**Kick-off: unshielded Cat 6A keystone jack**

Installers who wire offices lose time at the patch panel, and they often arrive without the right punch-down tool. We want an unshielded Cat 6A jack with an RJ45 socket that they can wire, close and reopen by hand. We plan for 1,000,000 a year.

**Must fit**
- Panel openings 14.7 x 19.3 mm in 1.5 mm sheet, side by side at 19 mm pitch. The jack goes in and out from behind, without disturbing its neighbours.
- RJ45 plugs to IEC 60603-7, body 11.68 x 6.6 mm.
- Cable 5 to 8 mm across, entering from the rear in line with the plug. Solid conductors 0.50 to 0.64 mm, 1.0 to 1.3 mm over the insulation.

**Targets**
- At most 40 mm behind the panel's rear face, and at most 10 g.
- No more than 80 N of hand force to connect all eight wires, and 40 N to seat the jack in the panel.
- Category 6A to TIA-568.2, up to 500 MHz.
- Power over Ethernet to IEEE 802.3at: 57 V, 0.6 A a pair.
- Contact force to IEC 60603-7, for 750 matings.
- Survive a 75 N tug on the patch cord and 30 N on the installed cable.
- Indoor use, -40 to 70 °C. Any plastic must be UL 94 V-0.

**Cost**
Aim for a factory cost of $1.50, tested and packed. Processes and suppliers are open.

## Design

Sizes are in mm. I measure y rearward from the socket's face and z from the cable's axis.

## What the hand and the cord ask

Eight wires must be forced into eight contacts that cut the insulation. Even with the wires entering two at a time, I estimate a peak of 135 N. The hand may give 80 N, so the jack needs leverage.

The other load cases are:
- 75 N forward on the plug's latch;
- 30 N rearward on the cable;
- 10 N on the rear wall of a jaw that is pushed past its open stop, which is my allowance for rough handling.

## Layout: short, narrow and squeezed shut

| Question | Chosen | Alternative, and why it loses |
|---|---|---|
| Closing force | Two hinged jaws that drive a wire organizer forward | A cap pushed by the thumb needs the full 135 N |
| Place of the jaws | Above and below the cable | Turned to the sides, their 21.1 height becomes width, over the 19 pitch |
| Circuit board | Upright across the axis, 1.6 deep | Laid flat behind the socket, its 12.8 adds 11.2 of length: 43.8 behind the panel, over 40 |
| Crosstalk cancelling | Plates printed in the board | Crossed metal leads need a new die for each trim |
| Body | Moulded plastic | Zinc is over five times as dense; replacing even 1 g of plastic adds more than 4 g, and only 2 g are spare |
| Panel latch | Separate piece | Moulded with the housing, it would share the housing's PC-ABS; I estimate up to 54 MPa in its neck, close to that resin's yield |

The cost aim also settles the joints: the mouldings snap or slide together, with no screws and no return springs. The crosstalk plates are etched with the tracks, so no components are bought for them.

## Getting eight wires home by hand

Each IDC (insulation displacement contact) has a slot of 0.37. The conductors therefore spread it by 0.13 to 0.27. The organizer carries the wires in notches 1.4 wide. Their seats are 3.2 to 3.8 deep in steps of 0.2, so the wires enter in pairs.

A press wall in each jaw slides on the organizer's rounded back edge, near the level of the pivots. I estimate a leverage of 3.3 to 2.3, depending on friction, so the squeeze is 135 / 3.3 to 135 / 2.3, or about 41 to 59 N. The two jaws' side loads cancel.

Four pivot pins share the 135 N, 34 N each. A pin is 2.6 across and loaded 0.7 from its root: 34 x 0.7 / 1.73 mm³ = 14 MPa.

Two legs on the upper jaw reach down behind the lower jaw and hook under its keepers with a bite of 0.5. Their faces are hooked by 10 degrees, so a load draws them in. A fingernail under each foot frees them, and both jaws then open by 45 degrees.

## Eight springs in 5.4 of height

Only 5.4 lies between the socket's roof and the top of the nose. Each spring dips to a knee, which the plug lifts, and rises again to a tip that rests on a sill. Their roots are 1.0 wide. At the plug's pitch of 1.02 they would almost touch, so odd and even springs root in two rows, 3.0 apart in height. Parting them right behind the knee also turns their crosstalk against the plug's.

A nylon holder grips the roots and keeps the tips apart with a comb. Three posts prop its wall against the housing's roof, because the plug lifts the springs and would otherwise tilt the roots.

## Holding on to the panel

A fixed hook goes over the opening's lower edge from behind, and the jack is rocked in. The latch's teeth stand 20.8 above that edge. The opening is 19.3 high, so the latch must bend by 1.5. The ramps rise at 43 degrees. I estimate 10 N of bending force and 25 N of push.

Lugs behind the panel take a pull on the plug. Hook and latch take a pull on the cable.

## Materials and processes at a million a year

| Piece | Material | Process, and what it asks |
|---|---|---|
| Housing | PC-ABS V0 | Injection moulding along the plug's axis, three slides; 0.5 degree draft |
| Panel latch | PC V0 | Injection moulding, two slides, for the room under the beam and under the beak |
| Upper and lower jaw | PC-ABS V0 | Injection moulding, two plates; barbs and keepers open along the pull |
| Contact holder | PA6 V0 | Injection moulding, one slide; the resin must fill comb teeth about 0.5 thick |
| IDC block | PA6 V0 | Injection moulding; the barbs' backs are formed through openings in the plate |
| Wire organizer | PC-ABS V0 | Injection moulding; notches open along the pull |
| Springs, four of each shape | Phosphor bronze 0.46, gold on the contact area | Progressive die, then bending |
| IDCs, eight alike | Phosphor bronze 0.46, tinned | Progressive die, tumbling, plating; flat |
| Circuit board | FR4, 1.6 | Four layers, etched and drilled in panels |

No catalogue parts go into the jack. Strip and resin are bought in. Cable, tie and plug belong to the installation.

## Assembly: keep plastic out of the oven

1. Slide the latch into the housing from behind.
2. Press the four high springs into the holder, then the four low ones.
3. Reflow the IDCs into the bare board, held square in a jig.
4. Put the board over the springs' tails and solder these by laser between the two rows of IDCs.
5. Push the block over the IDCs.
6. Push this core into the housing until the block's barbs snap into the side windows. The block now also shuts the latch in.
7. Add the organizer, then snap in the lower jaw and the upper jaw.
8. Test continuity, insulation and crosstalk.

## Check against the brief

| Target | Verdict |
|---|---|
| Opening 14.7 x 19.3, sheet 1.5 | Met: nose 14.5 wide and 16 high, latch bending by 1.5 to pass the 19.3, gap for the sheet 1.6 |
| Pitch 19 | Met: 16.64 over the feet of the upper jaw's legs; the jack rocks in and out within that width |
| 40 behind the panel | Met: 43 - 10.4 = 32.6, plus 0.1 of play; about 34 while the lower jaw swings |
| 10 g | About 8 g by estimate; to be weighed |
| Plug 11.68 x 6.6 | Met: the socket is 12 x 6.9, and draft leaves about 11.85 x 6.75 at its inner end |
| Cable 5 to 8 | Met: the passage is 9 |
| Conductors and insulation | Slot 0.37, under 0.50; notches 1.4, narrowing to 1.33, over 1.3, with ribs that bite into the insulation; gas-tightness to be tested |
| Wiring by hand, 80 N | 41 to 59 N estimated with both jaws squeezed together, but over 80 N if one is shut first, see below; to be tested, as is reopening by fingernail |
| Seating, 40 N | 25 N estimated; to be tested |
| Category 6A | Missed by estimate; see below |
| 57 V, 0.6 A a pair | 0.3 A a contact; heating and insulation to be tested |
| Contact force, 750 matings | 1.05 to 1.87 N estimated in a wired jack, against 0.98 N: too close to call met. What creep leaves has to be worked out, and force and wear tested |
| 75 N on the cord | Missed by estimate: about 44 MPa at the latch shoulders, above the 33 MPa I allow for lasting load. The shoulders must be strengthened before release, to cut the stress by a quarter, and then tested. Where they can gain material has still to be worked out, since the plug sets their rear face and the notch between them; the model has them unstrengthened |
| 30 N on the cable | 15 N rearward on each of the lower jaw's two pivot pins, about 12 N on the barbs and up to 13 N on the panel latch; to be tested with a 5 cable, which stands only 0.5 out of the trough for the tie to grip |
| -40 to 70 °C, V-0 | V-0 grades chosen; temperature to be tested |
| $1.50 | Not costed; quotes for tools, parts and testing are needed first. Snap joints, printed plates, eight identical IDCs and two spring shapes serve it |

## Where I have spent the margin

- **Crosstalk.** I estimate pairs 3-6 and 4-5 to be 0.3 dB short at the near end. Far-end crosstalk on three pair combinations is 41 to 42 dB at 100 MHz, against 43.1. The plates must be trimmed on first articles, and the board's insulation held closely to thickness. Until then this is not a proven Cat 6A jack. The tracks and plates aren't in the model yet, and return loss and alien crosstalk between neighbouring jacks still need their sums.
- **Contact force.** Nylon creeps. In an unwired jack the lowest plug may get only 0.7 to 0.8 N, so the force must be gauged on wired jacks. Whether the miss in unwired ones counts must be asked of the buyer; if so, the holder needs stiffer support.
- **Spring stress.** The short arm leaves little reserve, and the highest plug, rocked, may set a spring slightly. A six-way telephone plug can overbend contacts 1 and 8. Both stay open: the springs' bends must be reshaped until no RJ45 plug sets them, and the buyer asked whether six-way plugs will be used.
- **Pivots.** If one jaw is shut first, its pins carry twice the load and the squeeze doubles to 82 to 117 N, over the 80 N; a device that makes the jaws close together must be added. The cheeks are also strained hard once, when the pins snap in; that strain, and the 10 N on an opened jaw, must be calculated before release. Play and spring in the pivots may leave the organizer about 0.4 short of its stop; the depth of its seats allows for that.

design.py (build123d, millimetres) builds the pieces and their assembly, and ends with product, the parts list, where each made piece names the folder of its shop programs. Its other words: bodies: what moves as one, the first standing still; joins: how the copies of a body hold; joints: a tree, each at 0 in the pose drawn; after: joints that move first; holds_by: the pair that keeps a setting, or hand, or load; flexible: thin and springy; stops: copies that meet at the end of a range; followers: pushed along until they touch; order: each copy with the way it comes from, and how far; show: about six seconds of the product at work; stands: false if it is held, hung or bolted down; mounted: what a wall, door or bench holds; comes_out: pulls right out; pushed: stays until it is moved on; part_of: the larger machine; limbs: a latch, tab or flap that bends as part of its piece; yearly: how many are made in a year; spec: the ratings, loads, sizes and flows of such a product; tools: tool points with their payload.

FILE: design.py
"""Toolless Cat 6A keystone jack. Mouldings are drawn with y from the socket's face and z from the cable's axis."""
from math import copysign, radians, tan

from build123d import *


DRAFT, SHUT_OFF = 0.5, 3.5
PLAY, CRUSH = 0.1, 0.02

# Nose: keystone face, for an opening of 14.7 x 19.3 in a panel of 1.5
NOSE_W, NOSE_H, NOSE_R, FACE_R = 14.5, 16, 0.3, 0.2
LABEL_W, LABEL_H, LABEL_Z, LABEL_DEPTH = 12.8, 4.2, 5.2, 0.05
PANEL_FRONT, PANEL_BACK = 8.8, 10.4
HOOK_W, HOOK_H, HOOK_Y, HOOK_LAND = 9, 1.5, 5.2, 0.6  # fixed hook
LEDGE_H = 0.5  # panel stop under the nose
CORING_X, CORING_W, CORING_DEPTH, CORING_Y = 5.15, 1.9, 2.6, ((1.5, 8.4), (PANEL_BACK + 0.4, 13.5))

# Socket: RJ45 to IEC 60603-7, for a plug of 11.68 x 6.6
SOCKET_W, SOCKET_H, SOCKET_ROOF, SOCKET_DEPTH, LEAD_IN = 12, 6.9, 2.6, 8.8, 0.15
SOCKET_FLOOR = SOCKET_ROOF - SOCKET_H
STEP_W, STEP_Z, THROAT_W, SHOULDER_Y = 6.3, -6.1, 4.1, 2.1
THROAT_Z, CHANNEL_Z = -7.3, -6.95  # the floor under the plug's latch is thick enough to fill
PLUG_STOP_Z = -3
CONTACT_PITCH = 1.02
CONTACT_X = [(pin - 3.5) * CONTACT_PITCH for pin in range(8)]

# Rear of the housing
FLANGE_FOOT, FLANGE_TOP, FLANGE_Z, FLANGE_W = 13.7, 15.3, 10.1, 14.05
FLANGE_R, STEP_Y, HOUSING_L = 2.5, 14.5, 19.4
SADDLE_W, SADDLE_Z, EAR_STEP_X, EAR_STEP = 11.4, 9.7, 6.55, 0.15
ROOM_W, ROOM_H = 11.9, 13.1
POCKET_W, POCKET_Z, FRONT_WALL, TAIL_ROOM = 10.7, 5.95, 1.3, 2.6
BRACKET = [(12.1, 0), (12.1, 3.5), (PANEL_BACK, 3.5), (PANEL_BACK, 5.1), (11.8, 6), (STEP_Y, 6), (STEP_Y, 3.3), (16.1, 2.6), (16.1, 0)]
BRACKET_R, WINDOW_Y, WINDOW_L, WINDOW_H = 0.3, 13.6, 1.4, 5

# Jaws
JAW_W, JAW_Z, JAW_R, ROOF_Z, INNER_W = 16.5, 10.4, 0.5, 9.1, 14.4
JAW_FRONT, JAW_REAR, REAR_WALL, CUTOUT_Y, SEAM = 15, 35.3, 1.2, 20.3, 0.03
SEAM_FRONT, SEAM_REAR, SEAM_DROP, CORNER_R, INSIDE_R = 16.6, 33.1, 2, 1, 0.4
PIVOT_Y, PIVOT_Z, SWING = 17.1, 8.2, 45
PIN_D, PIN_TIP, PIN_SNAP, PIN_BEVEL, PIN_PLAY = 2.6, 5.95, 0.35, 0.65, 0.08
RIB_Y, RIB_PITCH, RIB_L, RIB_W, RIB_H = 26.1, 2.15, 13.2, 0.5, 0.15
PRESS_Y, PRESS_T, PRESS_Z, PRESS_R = 27.9, 1.2, 0.3, 0.5
NOTCH_X, NOTCH_Y = 4.1, 30.9
NOTCH_Z, SKIRT_X = 7.6, 6.2  # the notches' floor and the rear wall's foot
LEG_REAR, LEG_Z, LEG_R = 37.9, -7.9, 0.8
CATCH_Z, KEEPER_X, KEEPER_T, KEEPER_REAR, CATCH_BITE, CATCH_HOOK = 6.1, 7, 1.1, 37.6, 0.5, 10
KEEPER_LEAD, FOOT_LEAD, FOOT_RAMP = 0.6, 0.45, 38  # chamfers that lead a leg past the lower cheek and onto its keeper
TONGUE_W, TONGUE_Y = 9.4, 17.7  # the lower jaw's stop
CLAW_W, CLAW_Y, CLAW_Z, CLAW_T, CLAW_BACK = 8.8, 19.7, 8.3, 0.65, 22  # the upper jaw's stop
CABLE_D, TROUGH_WALL, TROUGH_END, LUG_L, LUG_H = 9, 1.05, 43, 2.4, 1.4

# Panel latch
LATCH_TIP, LATCH_ROOT, LATCH_REAR, LATCH_TIP_W, LATCH_ROOT_W = 5.7, 17.6, 19.3, 8.7, 11.1
LATCH_TOP, LATCH_T, LATCH_HEEL, LATCH_R = 11.75, 1.15, 10.3, 0.25
LATCH_TIP_Z, LATCH_TIP_R = 10.41, 0.12  # low and keen, so that the panel's edge lands on the ramps
LIP_Z = 11.5  # the lip between the teeth is thick enough to fill
LATCH_UNDERSIDE = [(LATCH_TIP, LATCH_TIP_Z), (LATCH_ROOT, LATCH_HEEL)]
TOOTH_Z, TOOTH_GAP, TOOTH_LAND = 12.8, 3.8, 0.55
ARROW_Y, ARROW_L, ARROW_HEAD, ARROW_W, ARROW_SHAFT, ARROW_DEPTH = 10.3, 5.4, 1.8, 3, 1.1, 0.25
FOOT_W, FOOT_T, FOOT_Z, FOOT_Y = 10.6, 1, 7.65, 16
FOOT_TOP = FOOT_Z + FOOT_T + PLAY / 2
NECK_W, NECK_R, NECK_ROOM = 9, 0.7, 0.5  # the neck bends with the beam

# Spring contacts. A plug's blades, 5.89 to 6.15 high, lift their knees wherever the plug lies in its end play.
# They are rooted in the board and in the holder, whose posts keep both from rising
SPRING_T, SPRING_W, TIP_W, ROOT_W, SHOULDER_W = 0.46, 0.4, 0.37, 1, 1.3
SPRING_R, SPRING_SLOPE, SPRING_PRELOAD = 1.65, 22, 0.12  # the free knee hangs lower by the preload
KNEE_Y, KNEE_Z, TIP_Y, TAPER_Y, TAIL_OUT, SILL_Y = 7, 1.15, 1.7, 9.8, 0.5, 2.1
# Odd and even springs part right behind the knee, which turns their crosstalk against the plug's
HIGH, LOW = (2.6, 15.2, 10, 40), (-0.4, 12.6, 9, 13)  # z of the tail, y of its bend, y of the crest, angle from knee to crest
SPRING_PLACES = [(x, (HIGH, LOW)[pin % 2][0]) for pin, x in enumerate(CONTACT_X)]

# Contact holder
CANOPY_W, CANOPY_Z, CANOPY_T, HOLDER_W, HOLDER_T, HOLDER_PLAY = 10.1, 4.8, 0.9, 9.3, 1.2, 0.3
HOLDER_SHOULDER, HOLDER_SLOPE_L, GUIDE_X, GUIDE_W = 3.35, 2.3, 4.5, 0.8
COMB_L, COMB_SLOT = 2, 0.5

# Circuit board
BOARD_Y, BOARD_T, BOARD_W, BOARD_H, WAIST_W, WAIST_H = 17.3, 1.6, 11.6, 12.8, 9.3, 5
SPRING_HOLE, IDC_HOLE, BOARD_KEY = 1.25, 1.05, 1.4
SOLDER_ROOM, SOLDER_H = 1.7, 0.6  # kept free round each IDC's joint

# IDCs to IEC 60352-4 for solid wire of 0.48 to 0.65. Their tapered tines spring by 0.05 to 0.13 each, at 9 to 31 N
IDC_T, IDC_W, IDC_TIP_W, IDC_L, IDC_BASE, IDC_TAPER_END = 0.46, 3, 1.8, 7.1, 1.7, 4.6
IDC_SLOT, IDC_MOUTH, IDC_MOUTH_L = 0.37, 1.4, 0.9  # the slot is the narrowest punch, 0.8 x the strip
IDC_TAIL_W, IDC_POINT = 0.7, 0.3  # solder tail
IDC_PITCH, IDC_Z, IDC_JOG = 2.7, 4.8, 0.55  # each row zigzags, so that the wide bases pass each other
IDC_PLACES = [((k - 1.5) * IDC_PITCH, z - IDC_JOG * (-1) ** k) for z in (IDC_Z, -IDC_Z) for k in range(4)]

# IDC block
PLATE_Y, PLATE_T, PLATE_H = HOUSING_L + PLAY, 1.3, 17.2
TOWER_W, TOWER_T, TOWER_TOP, TOWER_SLOT, SLOT_DEPTH = 11.8, 3.1, 26.2, 1.45, 3.7
FUNNEL_W, FUNNEL_T, IDC_POCKET_W, RAIL_T, KEY_W, KEY_T, KEY_L = 3.4, 0.8, 2.5, 0.6, 2, 1.2, 3
ARM_X, ARM_T, ARM_H, BARB, BARB_Y = 5.85, 0.9, 4.4, 0.5, WINDOW_Y + WINDOW_L

# Wire organizer, for wires of 0.9 to 1.4 over the insulation
ORGANIZER_Y, ORGANIZER_BACK, ORGANIZER_H, ORGANIZER_T, FENCE_T = PLATE_Y + PLATE_T, PRESS_Y - PLAY, 14.9, 1.3, 1.1
WIRE_NOTCH, PINCH, STUFFER_W, BLADE_GAP, PAIR_HOLE_H, BACK_R, TOWER_PLAY = 1.4, 0.7, 1.1, 0.9, 4.2, 0.8, 0.16
# The wires go in two at a time: the force rises from nothing at 2.7 proud to 135 N at 1.5 proud, and ends at 120 N.
# They are home in the IDCs' slots while play and spring in the jaws' pivots still leave the organizer 0.4 proud
SEATS = [3.2 + 0.2 * turn for turn in (0, 2, 3, 1, 1, 3, 2, 0)]

AXIS_Z = JAW_Z + RIB_H
FROM_FOOT = (Align.CENTER, Align.MIN)


def lean(length, angle=DRAFT):
    """What the draft takes off a face over this length."""
    return length * tan(radians(angle))


def forward(y):
    """Sketch plane across the jack that extrudes toward the socket's face."""
    return Plane.XZ.offset(-y)


def rearward(y):
    """Sketch plane across the jack that extrudes toward the cable."""
    return Plane((0, y, 0), x_dir=(-1, 0, 0), z_dir=(0, 1, 0))


def swung(y, z):
    """Where a point of the upper jaw lies when the jaw is open."""
    arm = Vector(y - PIVOT_Y, z - PIVOT_Z).rotate(Axis.Z, SWING)
    return PIVOT_Y + arm.X, PIVOT_Z + arm.Y


def spring_corners(tail_z, bend_y, crest_y, rise):
    """The corners of a spring's centre line in y and z, from its tail to its tip."""
    ramp = Vector(1, 0).rotate(Axis.Z, -SPRING_SLOPE)
    centre = Vector(KNEE_Y, KNEE_Z + SPRING_T / 2 + SPRING_R)
    knee = centre + (ramp.rotate(Axis.Z, -90) + ramp * lean(1, (SPRING_SLOPE + rise) / 2)) * SPRING_R
    return [(BOARD_Y + BOARD_T + TAIL_OUT, tail_z), (bend_y, tail_z), (crest_y, knee.Y + lean(crest_y - knee.X, rise)), (knee.X, knee.Y),
            (TIP_Y, knee.Y + lean(knee.X - TIP_Y, SPRING_SLOPE))]


# The sill's ramp runs through the lower edge of the springs' tips
TIP_EDGE = Vector(spring_corners(*HIGH)[-1]) - Vector(0, SPRING_T / 2).rotate(Axis.Z, -SPRING_SLOPE)
SILL_Z = SOCKET_ROOF + (TIP_EDGE.Y - SOCKET_ROOF) * (SILL_Y - FRONT_WALL) / (SILL_Y - TIP_EDGE.X)


def make_housing():
    low = -NOSE_H / 2
    with BuildPart() as housing:
        # Nose, and the flange whose ears carry the jaws
        with BuildSketch(Plane.YZ):
            Polygon((0, low), (STEP_Y, low), (STEP_Y, -low + lean(STEP_Y)), (0, -low), align=None)
        extrude(amount=NOSE_W / 2, both=True)
        fillet(housing.edges().group_by(Axis.Y)[1], NOSE_R)
        fillet(housing.faces().sort_by(Axis.Y)[0].edges(), FACE_R)
        with BuildSketch(Plane.YZ) as flange:
            Polygon((PANEL_BACK, 0), (HOUSING_L, 0), (HOUSING_L, FLANGE_Z), (FLANGE_TOP, FLANGE_Z - lean(HOUSING_L - FLANGE_TOP)),
                    (FLANGE_FOOT, -low - PLAY), (PANEL_BACK, -low - PLAY), align=None)
            fillet([v for v in flange.vertices() if abs(v.X - FLANGE_FOOT) < PLAY], FLANGE_R)
            mirror(about=Plane.XZ)
        extrude(amount=FLANGE_W / 2, both=True)
        # Pivot holes, each with a shallow way in for its pin, and the step along each ear
        for x in FLANGE_W / 2, -FLANGE_W / 2:
            with Locations((x, PIVOT_Y, PIVOT_Z), (x, PIVOT_Y, -PIVOT_Z)):
                Cylinder(PIN_D / 2 + PIN_PLAY, FLANGE_W - 2 * (PIN_TIP - PIN_PLAY), rotation=(0, 90, 0), mode=Mode.SUBTRACT)
            with Locations((x, PIVOT_Y, FLANGE_Z), (x, PIVOT_Y, -FLANGE_Z)):
                Box(FLANGE_W - 2 * (PIN_TIP + PIN_SNAP), PIN_D + PLAY, 2 * (FLANGE_Z - PIVOT_Z), mode=Mode.SUBTRACT)
                Box(FLANGE_W - 2 * EAR_STEP_X, HOUSING_L, 2 * EAR_STEP, mode=Mode.SUBTRACT)
        # Saddle under the panel latch
        with BuildSketch(rearward(FLANGE_FOOT)), Locations((0, SADDLE_Z)):
            Rectangle(SADDLE_W, FLANGE_Z, align=FROM_FOOT)
        extrude(amount=HOUSING_L - FLANGE_FOOT, taper=DRAFT, mode=Mode.SUBTRACT)
        # Side brackets: their lugs are the panel's stops
        with BuildPart() as bracket:
            with BuildSketch(Plane.YZ.offset(FLANGE_W / 2)) as outline:
                Polygon(*BRACKET[::-1], align=None)
                mirror(about=Plane.XZ)
                fillet(outline.vertices(), BRACKET_R)
            extrude(amount=(JAW_W - FLANGE_W) / 2)
            fillet(bracket.faces().sort_by(Axis.X)[-1].edges(), BRACKET_R / 2)
            mirror(about=Plane.YZ)
        # Hook, ledge and coring underneath
        with BuildSketch(Plane.YZ):
            Polygon((HOOK_Y, low), (PANEL_FRONT - HOOK_LAND, low - HOOK_H), (PANEL_FRONT, low - HOOK_H), (PANEL_FRONT, low), align=None)
            Polygon((PANEL_BACK, low), (PANEL_BACK, low - LEDGE_H), (STEP_Y, low - LEDGE_H), (STEP_Y, low), align=None)
        extrude(amount=HOOK_W / 2, both=True)
        for front, rear in CORING_Y:
            with Locations((CORING_X, (front + rear) / 2, low), (-CORING_X, (front + rear) / 2, low)):
                Box(CORING_W, rear - front, 2 * CORING_DEPTH, mode=Mode.SUBTRACT)
        # Field for the category's marking
        with Locations((0, 0, LABEL_Z)):
            Box(LABEL_W, 2 * LABEL_DEPTH, LABEL_H, mode=Mode.SUBTRACT)
        # Socket with its stepped latch notch
        with BuildSketch(rearward(0)), Locations((0, SOCKET_FLOOR)):
            Rectangle(SOCKET_W, SOCKET_H, align=FROM_FOOT)
        extrude(amount=SOCKET_DEPTH, taper=DRAFT, mode=Mode.SUBTRACT)
        for width, floor in (SOCKET_W, SOCKET_FLOOR), (STEP_W, STEP_Z), (THROAT_W, THROAT_Z):
            with BuildSketch(rearward(0)), Locations((0, floor - LEAD_IN)):
                Rectangle(width + 2 * LEAD_IN, SOCKET_ROOF - floor + 2 * LEAD_IN, align=FROM_FOOT)
            extrude(amount=2 * LEAD_IN, taper=45, mode=Mode.SUBTRACT)
        for width, front_z, rear_z in (STEP_W, STEP_Z, STEP_Z), (THROAT_W, THROAT_Z, CHANNEL_Z):
            with BuildSketch(Plane.YZ):
                Polygon((0, front_z), (SHOULDER_Y, rear_z), (SHOULDER_Y, 0), (0, 0), align=None)
            extrude(amount=width / 2, both=True, mode=Mode.SUBTRACT)
        # Rooms from the rear: board, snap arms, plug's latch, contact holder, IDC tails
        grown = lean(HOUSING_L - SHOULDER_Y)
        for rear, front, width, bottom, top in (
            (HOUSING_L, BOARD_Y, ROOM_W, -ROOM_H / 2, ROOM_H / 2),
            (HOUSING_L, SOCKET_DEPTH, ROOM_W, PLUG_STOP_Z, SOCKET_ROOF + lean(HOUSING_L - SOCKET_DEPTH)),
            (HOUSING_L, SHOULDER_Y, STEP_W + 2 * grown, CHANNEL_Z - grown, 0),
            (BOARD_Y, FRONT_WALL, POCKET_W, 0, POCKET_Z),
            (BOARD_Y, BOARD_Y - TAIL_ROOM, POCKET_W, -POCKET_Z, POCKET_Z),
        ):
            with BuildSketch(forward(rear)), Locations((0, bottom)):
                Rectangle(width, top - bottom, align=FROM_FOOT)
            extrude(amount=rear - front, taper=DRAFT, mode=Mode.SUBTRACT)
        # The board's ledges keep clear of the IDCs' solder
        with BuildSketch(forward(BOARD_Y)), Locations(*IDC_PLACES):
            Circle(SOLDER_ROOM / 2)
        extrude(amount=SOLDER_H, mode=Mode.SUBTRACT)
        # Sill whose ramp lifts the springs' tips as the core goes home
        with BuildSketch(Plane.YZ):
            Polygon(*[(y, SOCKET_ROOF - lean(y)) for y in (FRONT_WALL, SILL_Y)], (FRONT_WALL, SILL_Z), align=None)
        extrude(amount=POCKET_W / 2, both=True)
        # Recess whose sloping wall stops the lower jaw's tongue
        with BuildPart(mode=Mode.SUBTRACT):
            with Locations((0, FLANGE_FOOT, low - LEDGE_H)):
                Box(TONGUE_W + 4 * PLAY, HOUSING_L, FLANGE_Z, align=(*FROM_FOOT, Align.MAX))
            stop_y, stop_z = swung(TONGUE_Y, JAW_Z)
            split(bisect_by=Plane((0, stop_y, -stop_z), z_dir=(0, 1, -lean(1, SWING))))
        # T-slot for the latch's foot
        for front, width, height in (FOOT_Y, FOOT_W, FOOT_T), (LATCH_ROOT - NECK_ROOM, NECK_W, JAW_Z - FOOT_Z):
            with BuildSketch(forward(HOUSING_L)), Locations((0, FOOT_Z - PLAY / 2)):
                Rectangle(width + PLAY, height + PLAY, align=FROM_FOOT)
            extrude(amount=HOUSING_L - front + PLAY / 2, mode=Mode.SUBTRACT)
        # Windows for the block's barbs
        with Locations((0, WINDOW_Y + WINDOW_L / 2, 0)):
            Box(JAW_W, WINDOW_L, WINDOW_H, mode=Mode.SUBTRACT)
    return housing.part


# The heel ends in a beak, whose underside lies square to the path of the upper jaw's claw
HEEL = [swung(CLAW_Y - PLAY, CLAW_Z), swung(CUTOUT_Y - PLAY / 2, CLAW_Z), swung(CUTOUT_Y - PLAY / 2, (ROOF_Z + JAW_Z) / 2 - PLAY)]


def make_latch():
    with BuildPart() as latch:
        # Beam; its two teeth, ramped right from the tip, catch the keystone opening's upper edge
        with BuildSketch(Plane.YZ) as side:
            Polygon(*LATCH_UNDERSIDE, *HEEL, (PANEL_FRONT, LATCH_TOP), (PANEL_FRONT, TOOTH_Z), (PANEL_FRONT - TOOTH_LAND, TOOTH_Z), align=None)
            fillet(side.vertices().sort_by_distance((*HEEL[-1], 0))[0], CORNER_R)
            fillet(side.vertices().group_by(Axis.Y)[-1], LATCH_R)
            fillet(side.vertices().group_by(Axis.X)[0], LATCH_TIP_R)
        extrude(amount=LATCH_ROOT_W, both=True)
        with BuildSketch():
            Polygon((0, LATCH_TIP), (LATCH_TIP_W / 2, LATCH_TIP), (LATCH_ROOT_W / 2, LATCH_REAR), (0, LATCH_REAR), align=None)
            mirror(about=Plane.YZ)
        extrude(amount=TOOTH_Z, mode=Mode.INTERSECT)
        flanks = latch.faces().sort_by(Axis.X)
        fillet(flanks[0].edges() + flanks[-1].edges(), LATCH_R / 3)
        with BuildSketch(Plane.YZ):
            Polygon((LATCH_TIP, LIP_Z), (PANEL_FRONT, LATCH_TOP), (PANEL_FRONT, TOOTH_Z), (LATCH_TIP, TOOTH_Z), align=None)
        extrude(amount=TOOTH_GAP / 2, both=True, mode=Mode.SUBTRACT)
        # Sunk arrow
        with BuildSketch(Plane.XY.offset(LATCH_TOP - PLAY - ARROW_DEPTH)), Locations((0, ARROW_Y)):
            Polygon((0, 0), (ARROW_W / 2, ARROW_HEAD), (-ARROW_W / 2, ARROW_HEAD), align=None)
            with Locations((0, ARROW_HEAD)):
                Rectangle(ARROW_SHAFT, ARROW_L - ARROW_HEAD, align=FROM_FOOT)
        extrude(amount=1, mode=Mode.SUBTRACT)
        # Neck and foot. The foot is a wedge: it lies on its slot's roof and its heel on the floor, so the tip can't rock upward
        with BuildSketch(Plane.YZ) as neck:
            Polygon((LATCH_ROOT, FOOT_TOP), (HEEL[0][0], FOOT_TOP), HEEL[0], (LATCH_ROOT, LATCH_HEEL + LATCH_T / 2),
                    (LATCH_ROOT - 1, LATCH_HEEL + PLAY), LATCH_UNDERSIDE[-1], align=None)
            fillet(neck.vertices().sort_by_distance((*LATCH_UNDERSIDE[-1], 0))[0], NECK_R)
        extrude(amount=NECK_W / 2, both=True)
        with BuildSketch(Plane.YZ):
            Polygon((FOOT_Y, FOOT_TOP), (FOOT_Y, FOOT_TOP - FOOT_T), (HOUSING_L, FOOT_TOP - FOOT_T - PLAY), (HOUSING_L, FOOT_TOP), align=None)
        extrude(amount=FOOT_W / 2, both=True)
    return latch.part


JAW_NOSE = [(16.3, JAW_Z), (JAW_FRONT + lean(6), 8.4), (JAW_FRONT, 3.4), (SEAM_FRONT, 2.7), (SEAM_FRONT + lean(2.7, SHUT_OFF), SEAM), (SEAM_REAR, SEAM)]
SHIN = [(JAW_REAR + PLAY, SEAM - SEAM_DROP), (JAW_REAR + PLAY + lean(-LEG_Z), LEG_Z + FOOT_LEAD), (JAW_REAR + PLAY + FOOT_LEAD, LEG_Z)]
UPPER_LEG = [*SHIN, (LEG_REAR + PLAY, LEG_Z), (LEG_REAR, 0.3), (35.8, 4)]
UPPER_BACK = [(35.2, 5.8), (34.9, 8.2), (32.1, JAW_Z)]
LOWER_BACK = [(JAW_REAR, SEAM_DROP), (JAW_REAR - lean(7), 8.8), (33.4, JAW_Z)]
RAMP_Z = LEG_Z + FOOT_LEAD / lean(1, FOOT_RAMP)


def hood_inside(back):
    """The inner faces of a jaw's roof and rear wall, in y and z."""
    (chamfer_y, chamfer_z), (top_y, _) = back[-2:]
    return [(CUTOUT_Y - INSIDE_R, ROOF_Z), (top_y - 0.4, ROOF_Z), (chamfer_y - REAR_WALL, chamfer_z - 0.6), (JAW_REAR - REAR_WALL, SEAM_DROP)]

def jaw_shell(outline, back):
    """What both jaws share: cheeks, hood, grip ribs, pivot pins and press wall."""
    with BuildPart() as jaw:
        with BuildSketch(Plane.YZ) as side:
            Polygon(*outline, align=None)
            fillet([v for v in side.vertices() if v.Y > NOTCH_Z], CORNER_R)
        extrude(amount=JAW_W, both=True)
        with BuildSketch(rearward(0)), Locations((0, LEG_Z)):
            Trapezoid(JAW_W - 2 * lean(LEG_Z), JAW_Z - LEG_Z, 90 - DRAFT, align=FROM_FOOT)
        extrude(amount=TROUGH_END, mode=Mode.INTERSECT)
        cheeks = jaw.faces().sort_by(Axis.X)
        outer = [f for f in cheeks[1:-1] if f.normal_at().Z > 0]
        fillet([e for f in outer for e in f.edges() if abs(e.center().X) > 1], JAW_R)
        with BuildSketch(rearward(0)), Locations((0, LEG_Z)):
            Trapezoid(INNER_W - 2 * lean(LEG_Z), JAW_Z - LEG_Z, 90 - DRAFT, align=FROM_FOOT)
        extrude(amount=JAW_REAR, mode=Mode.SUBTRACT)
        with BuildSketch(Plane.YZ) as hood:
            Polygon((CUTOUT_Y - INSIDE_R, JAW_Z), *hood_inside(back), (JAW_REAR, SEAM_DROP), *(p for p in back if p[1] > SEAM_DROP), align=None)
            fillet([v for v in hood.vertices() if v.X > RIB_Y and v.Y > NOTCH_Z - 1], CORNER_R)
        extrude(amount=INNER_W / 2 + PLAY, both=True)
        fillet([e for e in jaw.edges().filter_by(Axis.Y) if abs(e.center().Z - ROOF_Z) < SEAM], INSIDE_R)
        # Cut-out for the panel latch; its corners are round, since the cheeks bend there as the pins snap in
        with BuildSketch(Plane.XY), Locations((0, CUTOUT_Y + lean(JAW_Z))):
            RectangleRounded(INNER_W, JAW_FRONT, INSIDE_R + lean(JAW_Z), align=(Align.CENTER, Align.MAX))
        extrude(amount=JAW_Z, taper=DRAFT, mode=Mode.SUBTRACT)
        with Locations((0, JAW_REAR, SEAM)):
            Box(2 * SKIRT_X, REAR_WALL, SEAM_DROP - SEAM, align=(Align.CENTER, Align.MAX, Align.MIN))
        with BuildSketch(Plane.YZ), Locations((RIB_Y, JAW_Z + RIB_H - RIB_W / 2)), GridLocations(RIB_PITCH, 0, 3, 1):
            Circle(RIB_W / 2)
        extrude(amount=RIB_L / 2, both=True)
        # Pins, bevelled to ride over the housing's ears
        with BuildPart():
            with BuildSketch(Plane.YZ.offset(PIN_TIP)), Locations((PIVOT_Y, PIVOT_Z)):
                Circle(PIN_D / 2)
            extrude(amount=INNER_W / 2 - PIN_TIP)
            split(bisect_by=Plane((PIN_TIP, 0, PIVOT_Z - PIN_D / 2 + PIN_BEVEL), z_dir=(3, 0, 2)))
            mirror(about=Plane.YZ)
        # Press wall: it arches over the cable, drives the organizer and keeps the cheeks from spreading
        with BuildPart() as wall:
            with BuildSketch(Plane.XY.offset(PRESS_Z)), Locations((0, PRESS_Y)):
                Rectangle(INNER_W + 2 * PLAY, PRESS_T, align=FROM_FOOT)
            extrude(amount=ROOF_Z - PRESS_Z + PLAY, taper=-DRAFT)
            fillet(wall.edges().group_by(Axis.Z)[0].sort_by(Axis.Y)[0], PRESS_R)
            Cylinder(CABLE_D / 2 + PLAY, 2 * JAW_REAR, rotation=(90, 0, 0), mode=Mode.SUBTRACT)
    return jaw.part


def make_upper_jaw():
    with BuildPart() as jaw:
        add(jaw_shell(JAW_NOSE + UPPER_LEG + UPPER_BACK, UPPER_BACK))
        with BuildSketch(rearward(JAW_REAR)), Locations((0, JAW_Z)):
            Trapezoid(INNER_W + 2 * lean(JAW_Z), JAW_Z - LEG_Z, 90 - DRAFT, rotation=180, align=FROM_FOOT)
        extrude(amount=LEG_REAR - JAW_REAR + PLAY, mode=Mode.SUBTRACT)
        # Notches and cable exit
        with BuildSketch(rearward(NOTCH_Y)):
            Polygon((NOTCH_X, JAW_Z), (NOTCH_X, NOTCH_Z), *[(INNER_W / 2 - lean(z), z) for z in (NOTCH_Z, JAW_Z)], align=None)
            mirror(about=Plane.YZ)
            Circle(CABLE_D / 2)
        extrude(amount=JAW_REAR - NOTCH_Y, mode=Mode.SUBTRACT)
        # Claw that comes up under the latch's beak and stops the swing
        with BuildSketch(Plane.YZ):
            Polygon((CLAW_Y, CLAW_Z), (CLAW_Y, CLAW_Z - CLAW_T), (ORGANIZER_Y, CLAW_Z - CLAW_T), (CLAW_BACK, ROOF_Z + PLAY),
                    (CUTOUT_Y + lean(JAW_Z - ROOF_Z - PLAY), ROOF_Z + PLAY), (CUTOUT_Y + lean(JAW_Z - ROOF_Z - PLAY), CLAW_Z), align=None)
        extrude(amount=CLAW_W / 2, both=True)
        # Barbs, ramped below and in front, and hooked on top so that a load draws them in
        for side in 1, -1:
            for x, front, bottom in (INNER_W / 2, JAW_REAR + 0.3, RAMP_Z), (KEEPER_X - CATCH_BITE, JAW_REAR + 1, -CATCH_Z - 0.3):
                with BuildSketch(Plane.YZ.offset(side * x)), Locations((front, bottom)):
                    Rectangle(KEEPER_REAR - front, -CATCH_Z - lean(x - KEEPER_X + CATCH_BITE, CATCH_HOOK) - bottom, align=Align.MIN)
            loft(ruled=True)
        # The ramp runs on through each foot, where a fingernail also gets under the leg
        with BuildSketch(rearward(JAW_REAR)), Locations((0, LEG_Z)):
            Trapezoid(INNER_W + 2 * FOOT_LEAD, RAMP_Z - LEG_Z, 90 - FOOT_RAMP, align=FROM_FOOT)
        extrude(amount=LEG_REAR - JAW_REAR + PLAY, mode=Mode.SUBTRACT)
        with BuildSketch(Plane.YZ), Locations((0, LEG_Z)):
            RectangleRounded(2 * (LEG_REAR + PLAY), 3 * JAW_Z, LEG_R, align=FROM_FOOT)
        extrude(amount=JAW_W, both=True, mode=Mode.INTERSECT)
    return jaw.part


def make_lower_jaw():
    """Drawn the same way up as the upper jaw."""
    outside = CABLE_D / 2 + TROUGH_WALL
    with BuildPart() as jaw:
        add(jaw_shell(JAW_NOSE + LOWER_BACK, LOWER_BACK))
        # Tongue that stops the swing
        with Locations((0, TONGUE_Y, ROOF_Z)):
            Box(TONGUE_W, CUTOUT_Y + PLAY - TONGUE_Y, JAW_Z - ROOF_Z, align=(*FROM_FOOT, Align.MIN))
        # Keepers for the upper jaw's barbs
        with BuildSketch(forward(KEEPER_REAR)):
            inner, grown, top = KEEPER_X - KEEPER_T, lean(CATCH_Z - SEAM_DROP), CATCH_Z - 1.5 * PLAY
            Polygon((inner - grown, SEAM_DROP), (KEEPER_X - KEEPER_LEAD, SEAM_DROP), (KEEPER_X + grown, SEAM_DROP + 2 * KEEPER_LEAD), (KEEPER_X, top),
                    (inner, top - lean(KEEPER_T, CATCH_HOOK)), align=None)
            mirror(about=Plane.YZ)
        extrude(amount=KEEPER_REAR - JAW_REAR + REAR_WALL / 2)
        with BuildSketch(Plane.YZ):
            Polygon((KEEPER_REAR, SEAM_DROP), (KEEPER_REAR, CATCH_Z), (KEEPER_REAR - grown, CATCH_Z), align=None)
        extrude(amount=INNER_W / 2, both=True, mode=Mode.SUBTRACT)
        # Cable trough; its lugs keep a cable tie on
        with BuildPart():
            with BuildSketch(forward(TROUGH_END)):
                Circle(outside)
                Rectangle(2 * outside, LUG_H, align=(Align.CENTER, Align.MAX))
            extrude(amount=TROUGH_END - JAW_REAR + 2 * PLAY)
            with BuildSketch(Plane.YZ) as side:
                Polygon((SEAM_REAR, SEAM), (TROUGH_END - LUG_L, SEAM), (TROUGH_END - LUG_L, -LUG_H), (TROUGH_END, -LUG_H),
                        (TROUGH_END - lean(JAW_Z + LUG_H, SHUT_OFF), JAW_Z), (SEAM_REAR, JAW_Z), align=None)
                fillet(side.vertices().group_by(Axis.Y)[0], LEG_R)
            extrude(amount=outside, both=True, mode=Mode.INTERSECT)
        with BuildSketch(rearward(NOTCH_Y)):
            Circle(CABLE_D / 2)
            Rectangle(CABLE_D, LUG_H, align=(Align.CENTER, Align.MAX))
        extrude(amount=TROUGH_END - NOTCH_Y, mode=Mode.SUBTRACT)
    return jaw.part


TAIL_END, ROOT_Y = BOARD_Y + BOARD_T + TAIL_OUT, BOARD_Y - HOLDER_T
# Widths along y: a point, the root that runs at full width through board and holder, shoulders that are pushed against the holder,
# a taper that evens out the stress, and one that frees the tip in the comb
SPRING_WIDTHS = [(TAIL_END, TIP_W), (TAIL_END - 0.4, ROOT_W), (ROOT_Y, ROOT_W),
                 (ROOT_Y, SHOULDER_W), (ROOT_Y - 0.4, SHOULDER_W), (ROOT_Y - 0.4, ROOT_W), (TAPER_Y, SPRING_W), (KNEE_Y, SPRING_W), (0, TIP_W)]


def make_spring(shape):
    corners = spring_corners(*shape)
    with BuildPart() as spring:
        with BuildLine(Plane.YZ):
            FilletPolyline(*corners, radius=SPRING_R)
        with BuildSketch(forward(TAIL_END)), Locations((0, corners[0][1])):
            Rectangle(2 * SHOULDER_W, SPRING_T)
        sweep()
        with BuildSketch():
            Polygon((0, 0), (0, TAIL_END), *[(width / 2, y) for y, width in SPRING_WIDTHS], align=None)
            mirror(about=Plane.YZ)
        extrude(amount=CANOPY_Z, both=True, mode=Mode.INTERSECT)
    return spring.part


def make_high_spring():
    return make_spring(HIGH)


def make_low_spring():
    return make_spring(LOW)


def make_holder():
    front, slope_y = FRONT_WALL + HOLDER_PLAY, BOARD_Y - HOLDER_SLOPE_L
    top, foot = CANOPY_Z + CANOPY_T, PLUG_STOP_Z + 2 * PLAY
    with BuildPart() as holder:
        # Wall that roots the springs, and the canopy that slides into the nose
        with BuildSketch(Plane.YZ):
            Polygon((front, CANOPY_Z), (slope_y - 0.4, CANOPY_Z), (ROOT_Y, HOLDER_SHOULDER - 0.2), (ROOT_Y, foot), (BOARD_Y, foot),
                    (BOARD_Y, HOLDER_SHOULDER), (slope_y, top), (front, top), align=None)
        extrude(amount=CANOPY_W / 2, both=True)
        with BuildSketch(rearward(0)):
            Polygon((0, foot), (HOLDER_W / 2 - PLAY / 2, foot), (HOLDER_W / 2 + PLAY / 2, CANOPY_Z), (CANOPY_W / 2, CANOPY_Z), (CANOPY_W / 2, top),
                    (0, top), align=None)
            mirror(about=Plane.YZ)
            # Each slot grips a root all round
            with Locations(*[(-x, z) for x, z in SPRING_PLACES]):
                Rectangle(ROOT_W - 2 * CRUSH, SPRING_T - CRUSH, mode=Mode.SUBTRACT)
        extrude(amount=BOARD_Y, mode=Mode.INTERSECT)
        # Comb that keeps the tips apart; its slots are open above, so that the tips can rise
        with BuildSketch(Plane.YZ):
            Polygon((front, CANOPY_Z), (front, SILL_Z), (SILL_Y + HOLDER_PLAY, SOCKET_ROOF), (front + COMB_L, SOCKET_ROOF),
                    (front + COMB_L, CANOPY_Z), align=None)
        extrude(amount=CANOPY_W / 2, both=True)
        with Locations((0, front, top)), GridLocations(CONTACT_PITCH, 0, len(CONTACT_X), 1):
            Box(COMB_SLOT, COMB_L, top - SOCKET_ROOF, align=(*FROM_FOOT, Align.MAX), mode=Mode.SUBTRACT)
        # Ribs that are crushed on the pocket's roof and sides: they take the springs' force and centre the row in the socket
        for side in 1, -1:
            with BuildSketch(Plane.YZ.offset(side * GUIDE_X)):
                Polygon((front, top), (slope_y, top), *[(y, POCKET_Z - lean(BOARD_Y - y) + CRUSH) for y in (slope_y - 0.3, front + 0.5)], align=None)
            extrude(amount=GUIDE_W / 2, both=True)
            for y in front + COMB_L / 2, slope_y - COMB_L / 2:
                with Locations((side * (POCKET_W / 2 - lean(BOARD_Y - y) + CRUSH - GUIDE_W / 2), y, CANOPY_Z + CANOPY_T / 2)):
                    Cylinder(GUIDE_W / 2, CANOPY_T)
        # Posts between the IDCs' solder prop the wall against the pocket's roof, so that a plug can't lift the springs' roots
        for x in -IDC_PITCH, 0, IDC_PITCH:
            with BuildSketch(Plane.YZ.offset(x)):
                Polygon((slope_y, top), (BOARD_Y, HOLDER_SHOULDER),
                        *[(y, POCKET_Z - lean(BOARD_Y - y) + CRUSH) for y in (BOARD_Y - PLAY, slope_y + 0.5)], align=None)
            extrude(amount=GUIDE_W / 2, both=True)
    return holder.part


def make_board():
    """Its top faces the socket."""
    with BuildPart() as board:
        with BuildSketch() as outline:
            Rectangle(BOARD_W, BOARD_H)
            chamfer(outline.vertices().group_by(Axis.Y)[0].sort_by(Axis.X)[-1], BOARD_KEY)
            with Locations((BOARD_W / 2, 0), (-BOARD_W / 2, 0)):
                RectangleRounded(BOARD_W - WAIST_W, WAIST_H, 0.5, mode=Mode.SUBTRACT)
            with Locations(*SPRING_PLACES):
                Circle(SPRING_HOLE / 2, mode=Mode.SUBTRACT)
            with Locations(*IDC_PLACES):
                Circle(IDC_HOLE / 2, mode=Mode.SUBTRACT)
        extrude(amount=BOARD_T)
    return board.part


IDC_TAIL = BOARD_T + TAIL_OUT
IDC_HALF = [(IDC_SLOT / 2, -IDC_TAIL), (IDC_TAIL_W / 2, IDC_POINT - IDC_TAIL), (IDC_TAIL_W / 2, 0), (IDC_W / 2, 0), (IDC_W / 2, IDC_BASE),
            (IDC_TIP_W / 2, IDC_TAPER_END), (IDC_TIP_W / 2, IDC_L), (IDC_MOUTH / 2, IDC_L), (IDC_SLOT / 2, IDC_L - IDC_MOUTH_L)]
IDC_SLOT_END = IDC_L - IDC_MOUTH_L + IDC_SLOT


def make_idc():
    """The shoulders at y = 0 stand on the board; the V of the mouth cuts the insulation."""
    with BuildPart() as idc:
        with BuildSketch():
            Polygon(*IDC_HALF, *[(-x, y) for x, y in IDC_HALF[::-1]], align=None)
            with Locations((0, (IDC_BASE + IDC_SLOT_END) / 2)):
                SlotOverall(IDC_SLOT_END - IDC_BASE, IDC_SLOT, rotation=90, mode=Mode.SUBTRACT)
        extrude(amount=IDC_T)
    return idc.part


def make_block():
    foot_y, back_y, slot_y = BOARD_Y + BOARD_T - 2 * CRUSH, PLATE_Y + PLATE_T, TOWER_TOP - SLOT_DEPTH
    tip_y = WINDOW_Y + PLAY
    with BuildPart() as block:
        with BuildSketch(rearward(PLATE_Y)):
            RectangleRounded(FLANGE_W, PLATE_H, 0.5)
            with Locations((FLANGE_W / 2, 0), (-FLANGE_W / 2, 0)):
                Rectangle(FLANGE_W - 2 * (ARM_X - PLAY), WINDOW_H, mode=Mode.SUBTRACT)
            with Locations((0, CLAW_Z - CLAW_T - 2 * PLAY)):  # room for the upper jaw's claw
                RectangleRounded(CLAW_W + 5 * PLAY, PLATE_H, 0.3, align=FROM_FOOT, mode=Mode.SUBTRACT)
        extrude(amount=PLATE_T)
        # Rails, broken at the IDCs' solder; the plate bows between them and the barbs, and holds the board on its ledges without end play
        with BuildSketch(forward(PLATE_Y)):
            with GridLocations(0, BOARD_H - RAIL_T, 1, 2):
                Rectangle(2 * ARM_X, RAIL_T)
            with Locations(*IDC_PLACES):
                Rectangle(SOLDER_ROOM, SOLDER_ROOM + RAIL_T, mode=Mode.SUBTRACT)
        extrude(amount=PLATE_Y - foot_y, taper=DRAFT)
        # Towers that back the IDCs
        with BuildSketch(rearward(back_y)), GridLocations(0, 2 * IDC_Z, 1, 2):
            Rectangle(TOWER_W, TOWER_T)
        extrude(amount=TOWER_TOP - back_y, taper=DRAFT)
        # Funnels lead the IDCs into pockets in which their tines are free to spread
        for x, z in IDC_PLACES:
            for y, width, height in (PLATE_Y, FUNNEL_W, FUNNEL_T), (slot_y, IDC_POCKET_W, IDC_T + PLAY):
                with BuildSketch(forward(y)), Locations((x, z)):
                    Rectangle(width, height)
            loft(ruled=True, mode=Mode.SUBTRACT)
            for width, height in (IDC_POCKET_W, IDC_T + PLAY), (TOWER_SLOT, 2 * TOWER_T):
                with BuildSketch(rearward(slot_y)), Locations((-x, z)):
                    Rectangle(width, height)
                extrude(amount=SLOT_DEPTH, taper=-DRAFT, mode=Mode.SUBTRACT)
        # Snap arms
        with BuildPart():
            with BuildSketch():
                Polygon((ARM_X - ARM_T, tip_y), (ARM_X, tip_y), (ARM_X + BARB, BARB_Y - 0.3), (ARM_X + BARB, BARB_Y), (ARM_X, BARB_Y),
                        (ARM_X - PLAY, PLATE_Y), (ARM_X - ARM_T - PLAY, PLATE_Y), align=None)
                mirror(about=Plane.YZ)
            extrude(amount=ARM_H / 2, both=True)
            with BuildSketch(forward(PLATE_Y)):
                Rectangle(JAW_W, ARM_H)
            extrude(amount=PLATE_Y - tip_y, taper=DRAFT, mode=Mode.INTERSECT)
        # Keys: one fills the board's cut corner, one meets the organizer if that is turned over
        with BuildSketch(forward(PLATE_Y)):
            x, z = ARM_X - PLAY, PLAY / 2 - BOARD_H / 2
            Polygon((x, z), (x, z + BOARD_KEY - 2 * PLAY), (x - BOARD_KEY + 2 * PLAY, z), align=None)
        extrude(amount=PLATE_Y - BOARD_Y - 2 * PLAY)
        with Locations((ARM_X - KEY_T / 2 - PLAY, back_y, 0)):
            Box(KEY_T, KEY_L, KEY_W, align=(*FROM_FOOT, Align.CENTER))
    return block.part


def make_organizer():
    floor_y = ORGANIZER_BACK - ORGANIZER_T
    depth, gap = floor_y - ORGANIZER_Y, TOWER_T + TOWER_PLAY
    with BuildPart() as organizer:
        with BuildSketch(rearward(ORGANIZER_Y)):
            RectangleRounded(FLANGE_W, ORGANIZER_H, 0.8)
        extrude(amount=ORGANIZER_BACK - ORGANIZER_Y, taper=DRAFT)
        # Rounded back edges, on which the jaws' press walls slide
        with BuildSketch(Plane.YZ):
            RectangleRounded(2 * ORGANIZER_BACK, ORGANIZER_H, BACK_R)
        extrude(amount=FLANGE_W, both=True, mode=Mode.INTERSECT)
        # Two gaps for the towers, and the room where the pairs fan out, with a rib as key
        with BuildSketch(rearward(ORGANIZER_Y)):
            with Locations((0, IDC_Z), (0, -IDC_Z)):
                Rectangle(TOWER_W + TOWER_PLAY, gap)
            Rectangle(TOWER_W + TOWER_PLAY, 2 * (IDC_Z - FENCE_T) - gap)
            with Locations((TOWER_W / 2, 0)):
                Rectangle(2 * KEY_T, FENCE_T, mode=Mode.SUBTRACT)
        extrude(amount=depth, taper=DRAFT, mode=Mode.SUBTRACT)
        with BuildSketch(rearward(floor_y)):
            SlotOverall(CABLE_D, PAIR_HOLE_H)
        extrude(amount=ORGANIZER_T, taper=DRAFT, mode=Mode.SUBTRACT)
        # Stuffers push each wire on both sides of its IDC; tapered ribs in the notches bite into its insulation and hold it
        for (x, z), seat in zip(IDC_PLACES, SEATS):
            row, bite = copysign(IDC_Z, z), (WIRE_NOTCH - PINCH) / 2
            with BuildSketch(forward(floor_y)), Locations((x, row)):
                Rectangle(STUFFER_W, gap)
                with Locations((0, z - row)):
                    Rectangle(WIRE_NOTCH, BLADE_GAP, mode=Mode.SUBTRACT)
            extrude(amount=depth - seat, taper=DRAFT)
            with BuildSketch(rearward(ORGANIZER_Y)), Locations((-x, row)):
                Rectangle(WIRE_NOTCH, gap + 3 * FENCE_T)
            extrude(amount=seat, taper=DRAFT, mode=Mode.SUBTRACT)
            with Locations(forward(ORGANIZER_Y + seat)), Locations((x, row)), GridLocations(WIRE_NOTCH, gap + FENCE_T, 2, 2):
                Cone(bite, PLAY, seat - 2 * PLAY, align=(Align.CENTER, Align.CENTER, Align.MIN))
    return organizer.part


if __name__ == "__main__":
    axis = Location((0, 0, AXIS_Z))
    high, low, idc = make_high_spring(), make_low_spring(), make_idc()
    assembly = Compound(children=[
        axis * make_housing(),  # Housing-1
        axis * make_latch(),  # Panel latch-1
        axis * make_upper_jaw(),  # Upper jaw-1
        Location((0, 0, AXIS_Z), (0, 180, 0)) * make_lower_jaw(),  # Lower jaw-1
        axis * make_holder(),  # Contact holder-1
        *[Location((x, 0, AXIS_Z)) * high for x in CONTACT_X[0::2]],  # High spring contact
        *[Location((x, 0, AXIS_Z)) * low for x in CONTACT_X[1::2]],  # Low spring contact
        Location((0, BOARD_Y + BOARD_T, AXIS_Z), (90, 0, 0)) * make_board(),  # Circuit board-1
        *[Location((x, BOARD_Y + BOARD_T, AXIS_Z + z - IDC_T / 2)) * idc for x, z in IDC_PLACES],  # IDC
        axis * make_block(),  # IDC block-1
        axis * make_organizer(),  # Wire organizer-1
    ])

SPRINGS = [f"{kind} spring contact-{n}" for n in range(1, 5) for kind in ("High", "Low")]
IDCS = [f"IDC-{n}" for n in range(1, 9)]
GREY, WHITE = "#b9b9b9 plastic", "#f2f2f2 plastic"
SPREAD, PRESSED = 7.5, 11.5  # degrees that the upper jaw's legs and the panel latch bend to let go
PROUD = 2.7  # of the wired organizer, before the jaws press it
RELEASED, CAUGHT = ({"left catch": angle, "right catch": angle} for angle in (SPREAD, 0))


def catch(name, side):
    """A leg of the upper jaw, which springs outward over its keeper."""
    left, right = sorted((side * (KEEPER_X - CATCH_BITE - 2 * PLAY), side * JAW_W))
    return {"name": name, "of": "Upper jaw-1", "box": [[left, SEAM_REAR, LEG_Z - 1], [right, TROUGH_END, 0]],
            "at": [side * (INNER_W + JAW_W) / 4, LEG_REAR - 1, AXIS_Z], "axis": [0, -side, 0], "range": [0, SPREAD]}


product = {
    "name": "Toolless Cat 6A unshielded keystone jack",
    "yearly": 1000000,

    "pieces": {
        "Housing": {"folder": "housing", "material": "PC-ABS V0", "finish": GREY},
        "Panel latch": {"folder": "latch", "material": "PC V0", "finish": WHITE},
        "Upper jaw": {"folder": "upper_jaw", "material": "PC-ABS V0", "finish": GREY},
        "Lower jaw": {"folder": "lower_jaw", "material": "PC-ABS V0", "finish": GREY},
        # Nylon fills the thin walls of the holder's comb and of the block's towers
        "Contact holder": {"folder": "holder", "material": "PA6 V0", "finish": GREY},
        "High spring contact": {"folder": "high_spring", "material": "phosphor bronze", "finish": "gold", "flexible": True},
        "Low spring contact": {"folder": "low_spring", "material": "phosphor bronze", "finish": "gold", "flexible": True},
        "Circuit board": {"folder": "board", "material": "FR4"},
        "IDC": {"folder": "idc", "material": "phosphor bronze", "finish": "tin"},
        "IDC block": {"folder": "block", "material": "PA6 V0", "finish": WHITE},
        "Wire organizer": {"folder": "organizer", "material": "PC-ABS V0", "finish": WHITE},
    },
    "bodies": {"frame": ["Housing-1"], "upper": ["Upper jaw-1"], "lower": ["Lower jaw-1"], "organizer": ["Wire organizer-1"]},
    # The IDCs are reflowed into the bare board, held square in a jig; the springs' tails are then soldered by laser, between the two rows
    "joins": [*[[spring, "Contact holder-1", "press"] for spring in SPRINGS], *[[contact, "Circuit board-1", "solder"] for contact in SPRINGS + IDCS],
              *[[copy, "Housing-1", "snap"] for copy in ("IDC block-1", "Upper jaw-1", "Lower jaw-1")]],
    "joints": [
        {"name": "upper jaw", "type": "hinge", "on": "frame", "moves": "upper", "at": [0, PIVOT_Y, AXIS_Z + PIVOT_Z], "axis": [1, 0, 0],
         "range": [0, SWING], "after": RELEASED, "holds_by": ["left catch", "Lower jaw-1"]},
        # It may also open together with the upper jaw, but not before it
        {"name": "lower jaw", "type": "hinge", "on": "frame", "moves": "lower", "at": [0, PIVOT_Y, AXIS_Z - PIVOT_Z], "axis": [-1, 0, 0],
         "range": [0, SWING], "after": {**RELEASED, "upper jaw": SWING}, "holds_by": ["right catch", "Lower jaw-1"]},
        {"name": "organizer", "type": "slide", "on": "frame", "moves": "organizer", "at": [0, ORGANIZER_Y, AXIS_Z], "axis": [0, 1, 0],
         "range": [0, 6], "comes_out": True, "after": {**RELEASED, "upper jaw": SWING, "lower jaw": SWING}},
    ],
    "stops": [
        {"joint": "upper jaw", "at": SWING, "between": ["Upper jaw-1", "Panel latch-1"]},
        {"joint": "lower jaw", "at": SWING, "between": ["Lower jaw-1", "Housing-1"]},
        {"joint": "organizer", "at": 0, "between": ["Wire organizer-1", "IDC block-1"]},
    ],
    "followers": [{"joint": "organizer", "between": ["Wire organizer-1", "Upper jaw-1"], "pushed": True}],
    "limbs": [
        {"name": "panel latch", "of": "Panel latch-1", "box": [[-LATCH_ROOT_W, 0, LATCH_HEEL - PLAY], [LATCH_ROOT_W, LATCH_ROOT - PLAY, TOOTH_Z + 1]],
         "at": [0, LATCH_ROOT, AXIS_Z + LATCH_HEEL + LATCH_T / 2], "axis": [1, 0, 0], "range": [0, PRESSED]},
        catch("left catch", -1),
        catch("right catch", 1),
    ],
    "order": [
        {"put": ["Housing-1"]},
        {"put": ["Panel latch-1"], "from": [0, 1, 0], "travel": 15},
        {"group": "board", "steps": [{"put": ["Circuit board-1"]}, {"put": IDCS, "from": [0, 1, 0], "travel": 5}]},
        {"group": "core", "steps": [
            {"put": ["Contact holder-1"]},
            *[{"put": row, "path": [[0, -4, 0], [0, 0, -9]]} for row in (SPRINGS[0::2], SPRINGS[1::2])],
            {"put": ["@board"], "from": [0, 1, 0], "travel": 5},
            {"put": ["IDC block-1"], "from": [0, 1, 0], "travel": 13},
        ]},
        {"put": ["@core"], "from": [0, 1, 0], "travel": 20},
        {"put": ["Wire organizer-1"], "from": [0, 1, 0], "travel": 8},
        {"put": ["Lower jaw-1"], "from": [0, 0, -1], "travel": 13},
        {"put": ["Upper jaw-1"], "from": [0, 0, 1], "travel": 22},
    ],
    "show": [
        {"move": RELEASED, "seconds": 0.4},
        {"move": {"upper jaw": SWING, "lower jaw": SWING}, "seconds": 1.2},
        {"move": {"organizer": 6, **CAUGHT}, "seconds": 0.7},
        {"move": {"organizer": PROUD}, "seconds": 0.6},
        {"move": {"upper jaw": 12, "lower jaw": 12}, "seconds": 1.4},
        {"move": RELEASED, "seconds": 0.2},  # the barbs' ramps spread the legs as they meet the keepers
        {"move": {"upper jaw": 0, "lower jaw": 0}, "seconds": 0.5},
        {"move": CAUGHT, "seconds": 0.2},
        {"move": {"panel latch": PRESSED}, "seconds": 0.5},
        {"move": {"panel latch": 0}, "seconds": 0.5},
    ],
    "stands": False,
    "mounted": ["Housing-1"],
    "part_of": "patch panel",
    "spec": {
        "size": [TROUGH_END, JAW_W, AXIS_Z + TOOTH_Z],  # the width at the seam; the legs' draft adds 0.14
        "mates": [["Housing-1", "keystone jack"], ["Housing-1", "RJ45 jack"]],
        # With the latch pressed, the jack is rocked off its fixed hook before it is pulled
        "swap": {"pull": [0, 1, 0], "grip": "Lower jaw-1", "release": "panel latch", "tools": False},
        "amps": {"High spring contact-1": 0.3, "Low spring contact-1": 0.3, "IDC-1": 0.3},  # IEEE 802.3at: 0.6 A a pair
        "volts": 57,
        "watts": 30,  # passed on to the plug; the jack itself loses under 0.05
        "grams": 8,
        "loads": [{"on": "Housing-1", "newtons": 75, "way": [0, -1, 0], "at": [THROAT_W / 2, SHOULDER_Y, AXIS_Z + STEP_Z]},  # pull on the plug
                  {"on": "Lower jaw-1", "newtons": 30, "way": [0, 1, 0], "at": [0, TROUGH_END - LUG_L, AXIS_Z - CABLE_D / 2]}],  # pull on the cable
        "celsius": [-40, 70],
    },
}
